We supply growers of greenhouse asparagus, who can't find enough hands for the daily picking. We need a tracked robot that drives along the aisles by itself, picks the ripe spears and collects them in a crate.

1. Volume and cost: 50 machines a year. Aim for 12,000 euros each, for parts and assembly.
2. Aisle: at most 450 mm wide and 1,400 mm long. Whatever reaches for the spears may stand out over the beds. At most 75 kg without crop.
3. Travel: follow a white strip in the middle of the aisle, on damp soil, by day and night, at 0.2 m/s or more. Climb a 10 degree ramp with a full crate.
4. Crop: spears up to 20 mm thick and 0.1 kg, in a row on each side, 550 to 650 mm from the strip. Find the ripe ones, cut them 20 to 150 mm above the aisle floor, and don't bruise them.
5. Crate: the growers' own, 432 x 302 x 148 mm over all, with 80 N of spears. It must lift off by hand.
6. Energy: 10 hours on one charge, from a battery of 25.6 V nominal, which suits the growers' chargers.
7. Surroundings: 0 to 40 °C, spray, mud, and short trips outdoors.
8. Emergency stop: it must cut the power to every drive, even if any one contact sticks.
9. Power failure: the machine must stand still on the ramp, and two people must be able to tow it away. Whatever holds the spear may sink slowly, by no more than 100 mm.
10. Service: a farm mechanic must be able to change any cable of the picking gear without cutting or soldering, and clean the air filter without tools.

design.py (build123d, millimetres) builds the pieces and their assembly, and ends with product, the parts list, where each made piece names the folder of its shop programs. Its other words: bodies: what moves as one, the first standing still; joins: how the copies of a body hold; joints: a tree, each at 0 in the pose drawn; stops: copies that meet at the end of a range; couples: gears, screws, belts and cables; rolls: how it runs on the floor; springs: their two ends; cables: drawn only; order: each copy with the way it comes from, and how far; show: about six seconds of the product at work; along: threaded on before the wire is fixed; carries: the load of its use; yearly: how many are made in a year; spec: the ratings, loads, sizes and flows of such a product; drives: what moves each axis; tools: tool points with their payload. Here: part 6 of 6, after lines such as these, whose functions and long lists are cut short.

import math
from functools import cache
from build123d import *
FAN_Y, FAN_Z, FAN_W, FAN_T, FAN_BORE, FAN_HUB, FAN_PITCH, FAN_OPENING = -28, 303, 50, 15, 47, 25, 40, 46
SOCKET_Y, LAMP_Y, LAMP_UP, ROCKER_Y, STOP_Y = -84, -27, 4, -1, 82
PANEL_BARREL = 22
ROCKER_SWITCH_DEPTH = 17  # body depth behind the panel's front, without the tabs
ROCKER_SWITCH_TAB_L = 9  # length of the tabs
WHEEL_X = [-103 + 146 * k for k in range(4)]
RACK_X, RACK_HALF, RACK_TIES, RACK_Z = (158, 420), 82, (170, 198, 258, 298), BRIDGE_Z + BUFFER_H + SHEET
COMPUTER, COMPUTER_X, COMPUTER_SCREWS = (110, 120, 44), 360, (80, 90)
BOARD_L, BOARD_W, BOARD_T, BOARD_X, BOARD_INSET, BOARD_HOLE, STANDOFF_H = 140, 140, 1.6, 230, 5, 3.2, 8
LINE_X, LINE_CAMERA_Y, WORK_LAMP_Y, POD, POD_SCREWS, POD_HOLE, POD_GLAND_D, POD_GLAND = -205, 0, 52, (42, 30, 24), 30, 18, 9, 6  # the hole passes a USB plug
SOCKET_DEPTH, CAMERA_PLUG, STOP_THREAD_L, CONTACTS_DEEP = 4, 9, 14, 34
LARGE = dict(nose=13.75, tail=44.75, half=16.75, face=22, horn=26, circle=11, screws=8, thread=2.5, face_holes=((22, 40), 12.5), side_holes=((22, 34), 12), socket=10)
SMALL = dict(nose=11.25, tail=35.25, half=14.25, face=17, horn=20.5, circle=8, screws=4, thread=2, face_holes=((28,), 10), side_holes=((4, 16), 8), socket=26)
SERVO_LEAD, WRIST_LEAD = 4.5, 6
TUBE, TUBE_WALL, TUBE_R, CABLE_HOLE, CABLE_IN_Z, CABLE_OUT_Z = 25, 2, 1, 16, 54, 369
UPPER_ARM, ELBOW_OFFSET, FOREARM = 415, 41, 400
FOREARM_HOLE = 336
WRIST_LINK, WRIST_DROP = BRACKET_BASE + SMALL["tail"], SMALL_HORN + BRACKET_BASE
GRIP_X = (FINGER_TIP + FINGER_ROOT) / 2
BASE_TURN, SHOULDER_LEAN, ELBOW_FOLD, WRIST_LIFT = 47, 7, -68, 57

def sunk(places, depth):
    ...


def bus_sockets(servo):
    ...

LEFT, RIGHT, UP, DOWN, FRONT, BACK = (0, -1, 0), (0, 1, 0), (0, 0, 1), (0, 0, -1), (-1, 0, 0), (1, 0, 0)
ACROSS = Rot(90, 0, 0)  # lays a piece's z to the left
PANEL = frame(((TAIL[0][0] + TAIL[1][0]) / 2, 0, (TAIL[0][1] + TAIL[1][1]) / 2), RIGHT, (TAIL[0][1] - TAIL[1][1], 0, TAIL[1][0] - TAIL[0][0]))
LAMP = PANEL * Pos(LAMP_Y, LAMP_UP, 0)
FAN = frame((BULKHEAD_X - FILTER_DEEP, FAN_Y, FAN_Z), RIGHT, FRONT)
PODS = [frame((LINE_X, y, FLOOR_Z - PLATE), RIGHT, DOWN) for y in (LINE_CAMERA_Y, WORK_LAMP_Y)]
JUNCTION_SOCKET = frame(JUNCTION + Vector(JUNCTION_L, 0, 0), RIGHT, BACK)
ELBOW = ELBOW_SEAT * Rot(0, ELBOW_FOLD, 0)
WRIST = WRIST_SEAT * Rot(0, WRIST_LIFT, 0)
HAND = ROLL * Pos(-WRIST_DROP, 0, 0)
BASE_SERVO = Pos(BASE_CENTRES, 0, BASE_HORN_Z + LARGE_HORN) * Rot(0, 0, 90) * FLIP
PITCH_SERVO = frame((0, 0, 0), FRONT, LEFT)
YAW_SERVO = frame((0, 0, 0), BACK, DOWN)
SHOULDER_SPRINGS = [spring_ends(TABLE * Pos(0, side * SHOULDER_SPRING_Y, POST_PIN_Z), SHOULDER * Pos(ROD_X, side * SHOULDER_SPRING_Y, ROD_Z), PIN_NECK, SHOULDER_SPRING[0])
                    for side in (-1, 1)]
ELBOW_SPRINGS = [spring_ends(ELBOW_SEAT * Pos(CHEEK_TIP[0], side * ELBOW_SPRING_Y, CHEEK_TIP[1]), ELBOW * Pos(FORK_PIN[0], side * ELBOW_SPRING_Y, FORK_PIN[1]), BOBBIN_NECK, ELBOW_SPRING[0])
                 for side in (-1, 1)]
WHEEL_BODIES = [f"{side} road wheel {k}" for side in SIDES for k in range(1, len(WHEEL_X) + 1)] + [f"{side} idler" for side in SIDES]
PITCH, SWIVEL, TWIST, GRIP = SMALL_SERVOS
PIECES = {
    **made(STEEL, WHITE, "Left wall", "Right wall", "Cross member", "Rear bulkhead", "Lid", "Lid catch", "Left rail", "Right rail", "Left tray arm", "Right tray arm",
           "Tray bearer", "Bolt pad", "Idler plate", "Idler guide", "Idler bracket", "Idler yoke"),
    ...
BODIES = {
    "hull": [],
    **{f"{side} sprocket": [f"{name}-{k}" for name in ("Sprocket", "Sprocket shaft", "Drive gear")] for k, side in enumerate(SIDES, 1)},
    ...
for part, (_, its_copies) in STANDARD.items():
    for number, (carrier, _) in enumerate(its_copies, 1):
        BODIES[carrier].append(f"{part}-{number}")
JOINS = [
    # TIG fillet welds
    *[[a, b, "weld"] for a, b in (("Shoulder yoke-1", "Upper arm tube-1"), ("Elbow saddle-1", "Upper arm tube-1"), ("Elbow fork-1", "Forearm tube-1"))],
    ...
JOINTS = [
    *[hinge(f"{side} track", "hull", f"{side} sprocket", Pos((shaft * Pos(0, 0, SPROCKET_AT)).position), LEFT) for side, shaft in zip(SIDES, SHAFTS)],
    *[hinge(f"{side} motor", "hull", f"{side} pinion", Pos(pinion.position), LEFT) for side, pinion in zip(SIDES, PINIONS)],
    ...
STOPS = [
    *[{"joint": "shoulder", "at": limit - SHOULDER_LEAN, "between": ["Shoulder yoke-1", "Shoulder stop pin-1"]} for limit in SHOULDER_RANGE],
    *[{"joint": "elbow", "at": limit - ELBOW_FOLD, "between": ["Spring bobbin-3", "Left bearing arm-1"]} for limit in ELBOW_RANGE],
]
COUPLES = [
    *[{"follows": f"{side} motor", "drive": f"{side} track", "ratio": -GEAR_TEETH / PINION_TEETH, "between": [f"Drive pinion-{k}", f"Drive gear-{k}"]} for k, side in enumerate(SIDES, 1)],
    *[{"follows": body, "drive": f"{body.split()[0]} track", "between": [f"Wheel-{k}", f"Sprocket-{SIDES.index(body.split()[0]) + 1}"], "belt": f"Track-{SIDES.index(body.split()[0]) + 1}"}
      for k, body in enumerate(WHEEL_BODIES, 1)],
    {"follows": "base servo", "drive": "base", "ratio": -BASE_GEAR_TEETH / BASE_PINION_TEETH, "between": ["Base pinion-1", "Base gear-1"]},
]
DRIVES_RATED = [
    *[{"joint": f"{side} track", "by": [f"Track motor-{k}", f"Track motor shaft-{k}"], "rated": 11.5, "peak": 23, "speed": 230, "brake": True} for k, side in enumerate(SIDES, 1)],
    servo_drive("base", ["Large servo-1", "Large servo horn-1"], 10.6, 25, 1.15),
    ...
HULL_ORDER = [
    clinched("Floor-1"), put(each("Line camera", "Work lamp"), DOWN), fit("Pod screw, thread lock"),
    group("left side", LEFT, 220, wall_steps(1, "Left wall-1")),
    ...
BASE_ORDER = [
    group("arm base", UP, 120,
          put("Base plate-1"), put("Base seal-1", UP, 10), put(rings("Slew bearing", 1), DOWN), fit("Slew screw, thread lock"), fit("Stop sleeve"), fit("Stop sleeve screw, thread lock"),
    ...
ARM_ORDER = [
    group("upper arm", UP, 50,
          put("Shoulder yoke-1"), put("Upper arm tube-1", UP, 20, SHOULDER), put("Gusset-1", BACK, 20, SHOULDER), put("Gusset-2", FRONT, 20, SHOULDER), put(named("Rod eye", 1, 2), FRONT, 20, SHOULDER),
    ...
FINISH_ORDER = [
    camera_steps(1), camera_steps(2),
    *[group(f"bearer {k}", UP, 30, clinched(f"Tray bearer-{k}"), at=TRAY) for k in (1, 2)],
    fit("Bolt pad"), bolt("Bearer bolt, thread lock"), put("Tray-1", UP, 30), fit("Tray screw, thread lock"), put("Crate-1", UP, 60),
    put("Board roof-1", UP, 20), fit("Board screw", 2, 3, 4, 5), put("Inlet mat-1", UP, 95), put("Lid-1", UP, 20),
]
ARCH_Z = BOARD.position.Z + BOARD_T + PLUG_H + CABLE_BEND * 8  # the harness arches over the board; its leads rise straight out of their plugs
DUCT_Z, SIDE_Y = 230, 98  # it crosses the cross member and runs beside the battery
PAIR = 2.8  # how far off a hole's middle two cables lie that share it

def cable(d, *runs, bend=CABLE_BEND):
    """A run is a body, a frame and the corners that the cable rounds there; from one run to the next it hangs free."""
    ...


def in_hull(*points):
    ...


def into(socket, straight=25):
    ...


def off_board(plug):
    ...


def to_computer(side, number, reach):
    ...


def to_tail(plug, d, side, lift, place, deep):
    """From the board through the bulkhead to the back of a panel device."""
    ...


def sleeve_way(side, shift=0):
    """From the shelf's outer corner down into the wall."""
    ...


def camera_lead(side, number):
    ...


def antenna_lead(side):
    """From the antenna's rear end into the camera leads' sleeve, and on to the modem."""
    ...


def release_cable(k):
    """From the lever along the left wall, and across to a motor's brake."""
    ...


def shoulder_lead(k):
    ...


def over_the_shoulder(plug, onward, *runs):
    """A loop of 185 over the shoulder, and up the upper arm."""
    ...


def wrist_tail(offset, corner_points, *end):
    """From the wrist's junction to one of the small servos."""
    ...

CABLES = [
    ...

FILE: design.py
    cable(4, in_hull(*off_board("computer"), (BOARD_X + 50, -80, ARCH_Z), *to_computer(-1, 0, 80))),
    cable(3, in_hull(*off_board("fan"), (BOARD_X + 56, -72, ARCH_Z), *[(FAN.position.X - FAN_T / 2, y, z) for y, z in ((-72, ARCH_Z), (-72, FAN_Z), (FAN_Y - FAN_W / 2, FAN_Z))])),
    cable(4, in_hull(sunk(PODS, POD_GLAND)[0].position, (LINE_X, LINE_CAMERA_Y, 150), (-110, 58, 150), (-30, 92, DUCT_Z), (164, 92, DUCT_Z), (164, 84, RACK_Z + COMPUTER[2] / 2), *to_computer(1, 1, 84))),
    cable(3, in_hull(sunk(PODS, POD_GLAND)[1].position, (LINE_X, WORK_LAMP_Y, 150), (-110, 66, 150), (-30, 104, DUCT_Z), (126, 104, DUCT_Z), (126, 104, ARCH_Z), *off_board("work lamp")[::-1])),
    *[camera_lead(side, number) for side in (-1, 1) for number in (0, 1)],
    antenna_lead(-1), antenna_lead(1), release_cable(0), release_cable(1),
    *[cable(10, in_hull(*sleeve_way(side))) for side in (-1, 1)],  # a braided sleeve over each holder's leads, drawn as a cable
    to_tail("charger", 6, -1, PAIR, PANEL * Pos(SOCKET_Y, 0, 0), PANEL_BARREL), to_tail("pilot lamp", 3, -1, -PAIR, LAMP, PANEL_BARREL),
    to_tail("main switch", 5, 1, -PAIR, PANEL * Pos(ROCKER_Y, 0, 0), ROCKER_SWITCH_DEPTH + ROCKER_SWITCH_TAB_L), to_tail("stop", 4, 1, PAIR, PANEL * Pos(STOP_Y, 0, 0), CONTACTS_DEEP),
    cable(SERVO_LEAD, in_hull(*off_board("base"), (126, LARGE["socket"], ARCH_Z), *into(BASE_SERVO * bus_sockets(LARGE)[1], 43))),
    shoulder_lead(0), shoulder_lead(1),
    over_the_shoulder("elbow", [(1, 0, CABLE_OUT_Z - 60), (1, 0, CABLE_OUT_Z),
                                *into(Pos(-ELBOW_OFFSET, 0, UPPER_ARM) * ACROSS * bus_sockets(LARGE)[0], UPPER_ARM - LARGE["half"] - CABLE_OUT_Z)]),
    over_the_shoulder("wrist", [(7, 0, CABLE_OUT_Z - 100), *[(x - ELBOW_OFFSET, 0, z + UPPER_ARM) for x, z in ((48, 60), (12, 106), (-18, 106))]],
                      ("forearm", ELBOW, [(-21, 0, 24), (-21, 0, 0), (-80, 0, 0), (-280, 0, -7), (-FOREARM_HOLE, 0, -7), (-FOREARM_HOLE, 0, 38), (-346, -38, 38), (-346, -36, -10)]),
                      ("wrist", WRIST, into(JUNCTION_SOCKET, 20))),
    wrist_tail((2.3, -2.3), [(-26, -27.7, -26.3), (-26, -27.7, -54), *into(PITCH_SERVO * bus_sockets(SMALL)[1], 40)]),
    wrist_tail((2.3, 2.3), [(-22, -27.7, -21.7), (-32, -52, -16), *into(Pos(-WRIST_LINK, 0, 0) * YAW_SERVO * bus_sockets(SMALL)[1], 30)]),
    wrist_tail((-2.3, 2.3), [(-22, -32.3, -21.7), (-36, -72, -22), (-60, -80, -28)], ("wrist yaw", TWIST, into(bus_sockets(SMALL)[0], 40))),  # a loop of 150
    wrist_tail((-2.3, -2.3), [(-20, -32.3, -26.3), (-40, -80, -52), (-74, -90, -66)], ("hand", GRIP, into(bus_sockets(SMALL)[0], 40))),  # a loop of 200
]


def pose(base, shoulder, elbow, pitch, yaw=0, roll=0, grip=0):
    """The joints' values for angles taken from the arm's straight pose."""
    return {"base": base - BASE_TURN, "shoulder": shoulder - SHOULDER_LEAN, "elbow": elbow - ELBOW_FOLD, "wrist pitch": pitch - WRIST_LIFT, "wrist yaw": yaw, "wrist roll": roll, "grip": grip}


OVER_THE_RIM = (25, 2, -41, 36)
SHOW = [
    {"move": {"left track": 200, "right track": 200}, "seconds": 1.1},  # on to the next spear
    {"move": pose(85, -37, -36, 73, -25, 0, 42), "seconds": 1.1},  # out over the bed, jaw open
    {"move": pose(80, -50, -16, 66, 10, 0, 42), "seconds": 0.6},  # round the spear
    {"move": pose(80, -50, -16, 66, 10), "seconds": 0.4},  # grip and cut
    {"move": pose(70, -16, -38, 54), "seconds": 0.6},  # lift it upright and draw it in
    {"move": pose(*OVER_THE_RIM, 0, 90), "seconds": 0.7},  # lay it flat
    {"move": pose(0, -3, -42, 25, 0, 90), "seconds": 0.5},  # down into the crate
    {"move": pose(0, -3, -42, 25, 0, 90, 42), "seconds": 0.3},  # let go
    {"move": pose(*OVER_THE_RIM), "seconds": 0.6},  # out again
    {"move": pose(BASE_TURN, SHOULDER_LEAN, ELBOW_FOLD, WRIST_LIFT), "seconds": 0.6},  # park
]

product = {
    "name": "Tracked asparagus harvesting robot",
    "yearly": 50,
    "pieces": PIECES,
    "bodies": BODIES,
    "joins": JOINS,
    "joints": JOINTS,
    "stops": STOPS,
    "couples": COUPLES,
    "rolls": {"along": list(FRONT), "wheels": [[WHEEL_BODIES[k], f"Wheel-{k + 1}"] for k in (0, len(WHEEL_X))], "driven_by": WHEEL_BODIES[0]},
    "drives": DRIVES_RATED,
    "tools": [{"on": "Fixed finger-1", "at": list((HAND * Pos(GRIP_X, 0, 0)).position), "payload_kg": 0.1}],
    "springs": [{"copy": f"{name} spring-{k}", "from": [upper, list(a)], "to": [lower, list(b)]}
                for name, ends, upper, lower in (("Shoulder", SHOULDER_SPRINGS, "turntable", "upper arm"), ("Elbow", ELBOW_SPRINGS, "upper arm", "forearm")) for k, (a, b) in enumerate(ends, 1)],
    "cables": CABLES,
    "order": sum(HULL_ORDER + BASE_ORDER + ARM_ORDER + FINISH_ORDER, []),
    "show": SHOW,
    "carries": [{"on": ["Crate-1"], "newtons": 80}],
    # The cart is 395 wide over the idler brackets and 550 high over the posts; the parked arm stands out beyond both.
    "spec": {"size": [1250, None, None], "grams": 65000, "volts": 25.6, "watts": 99, "run_hours": 10, "use": "vehicle, outdoor", "celsius": [0, 40]},
}
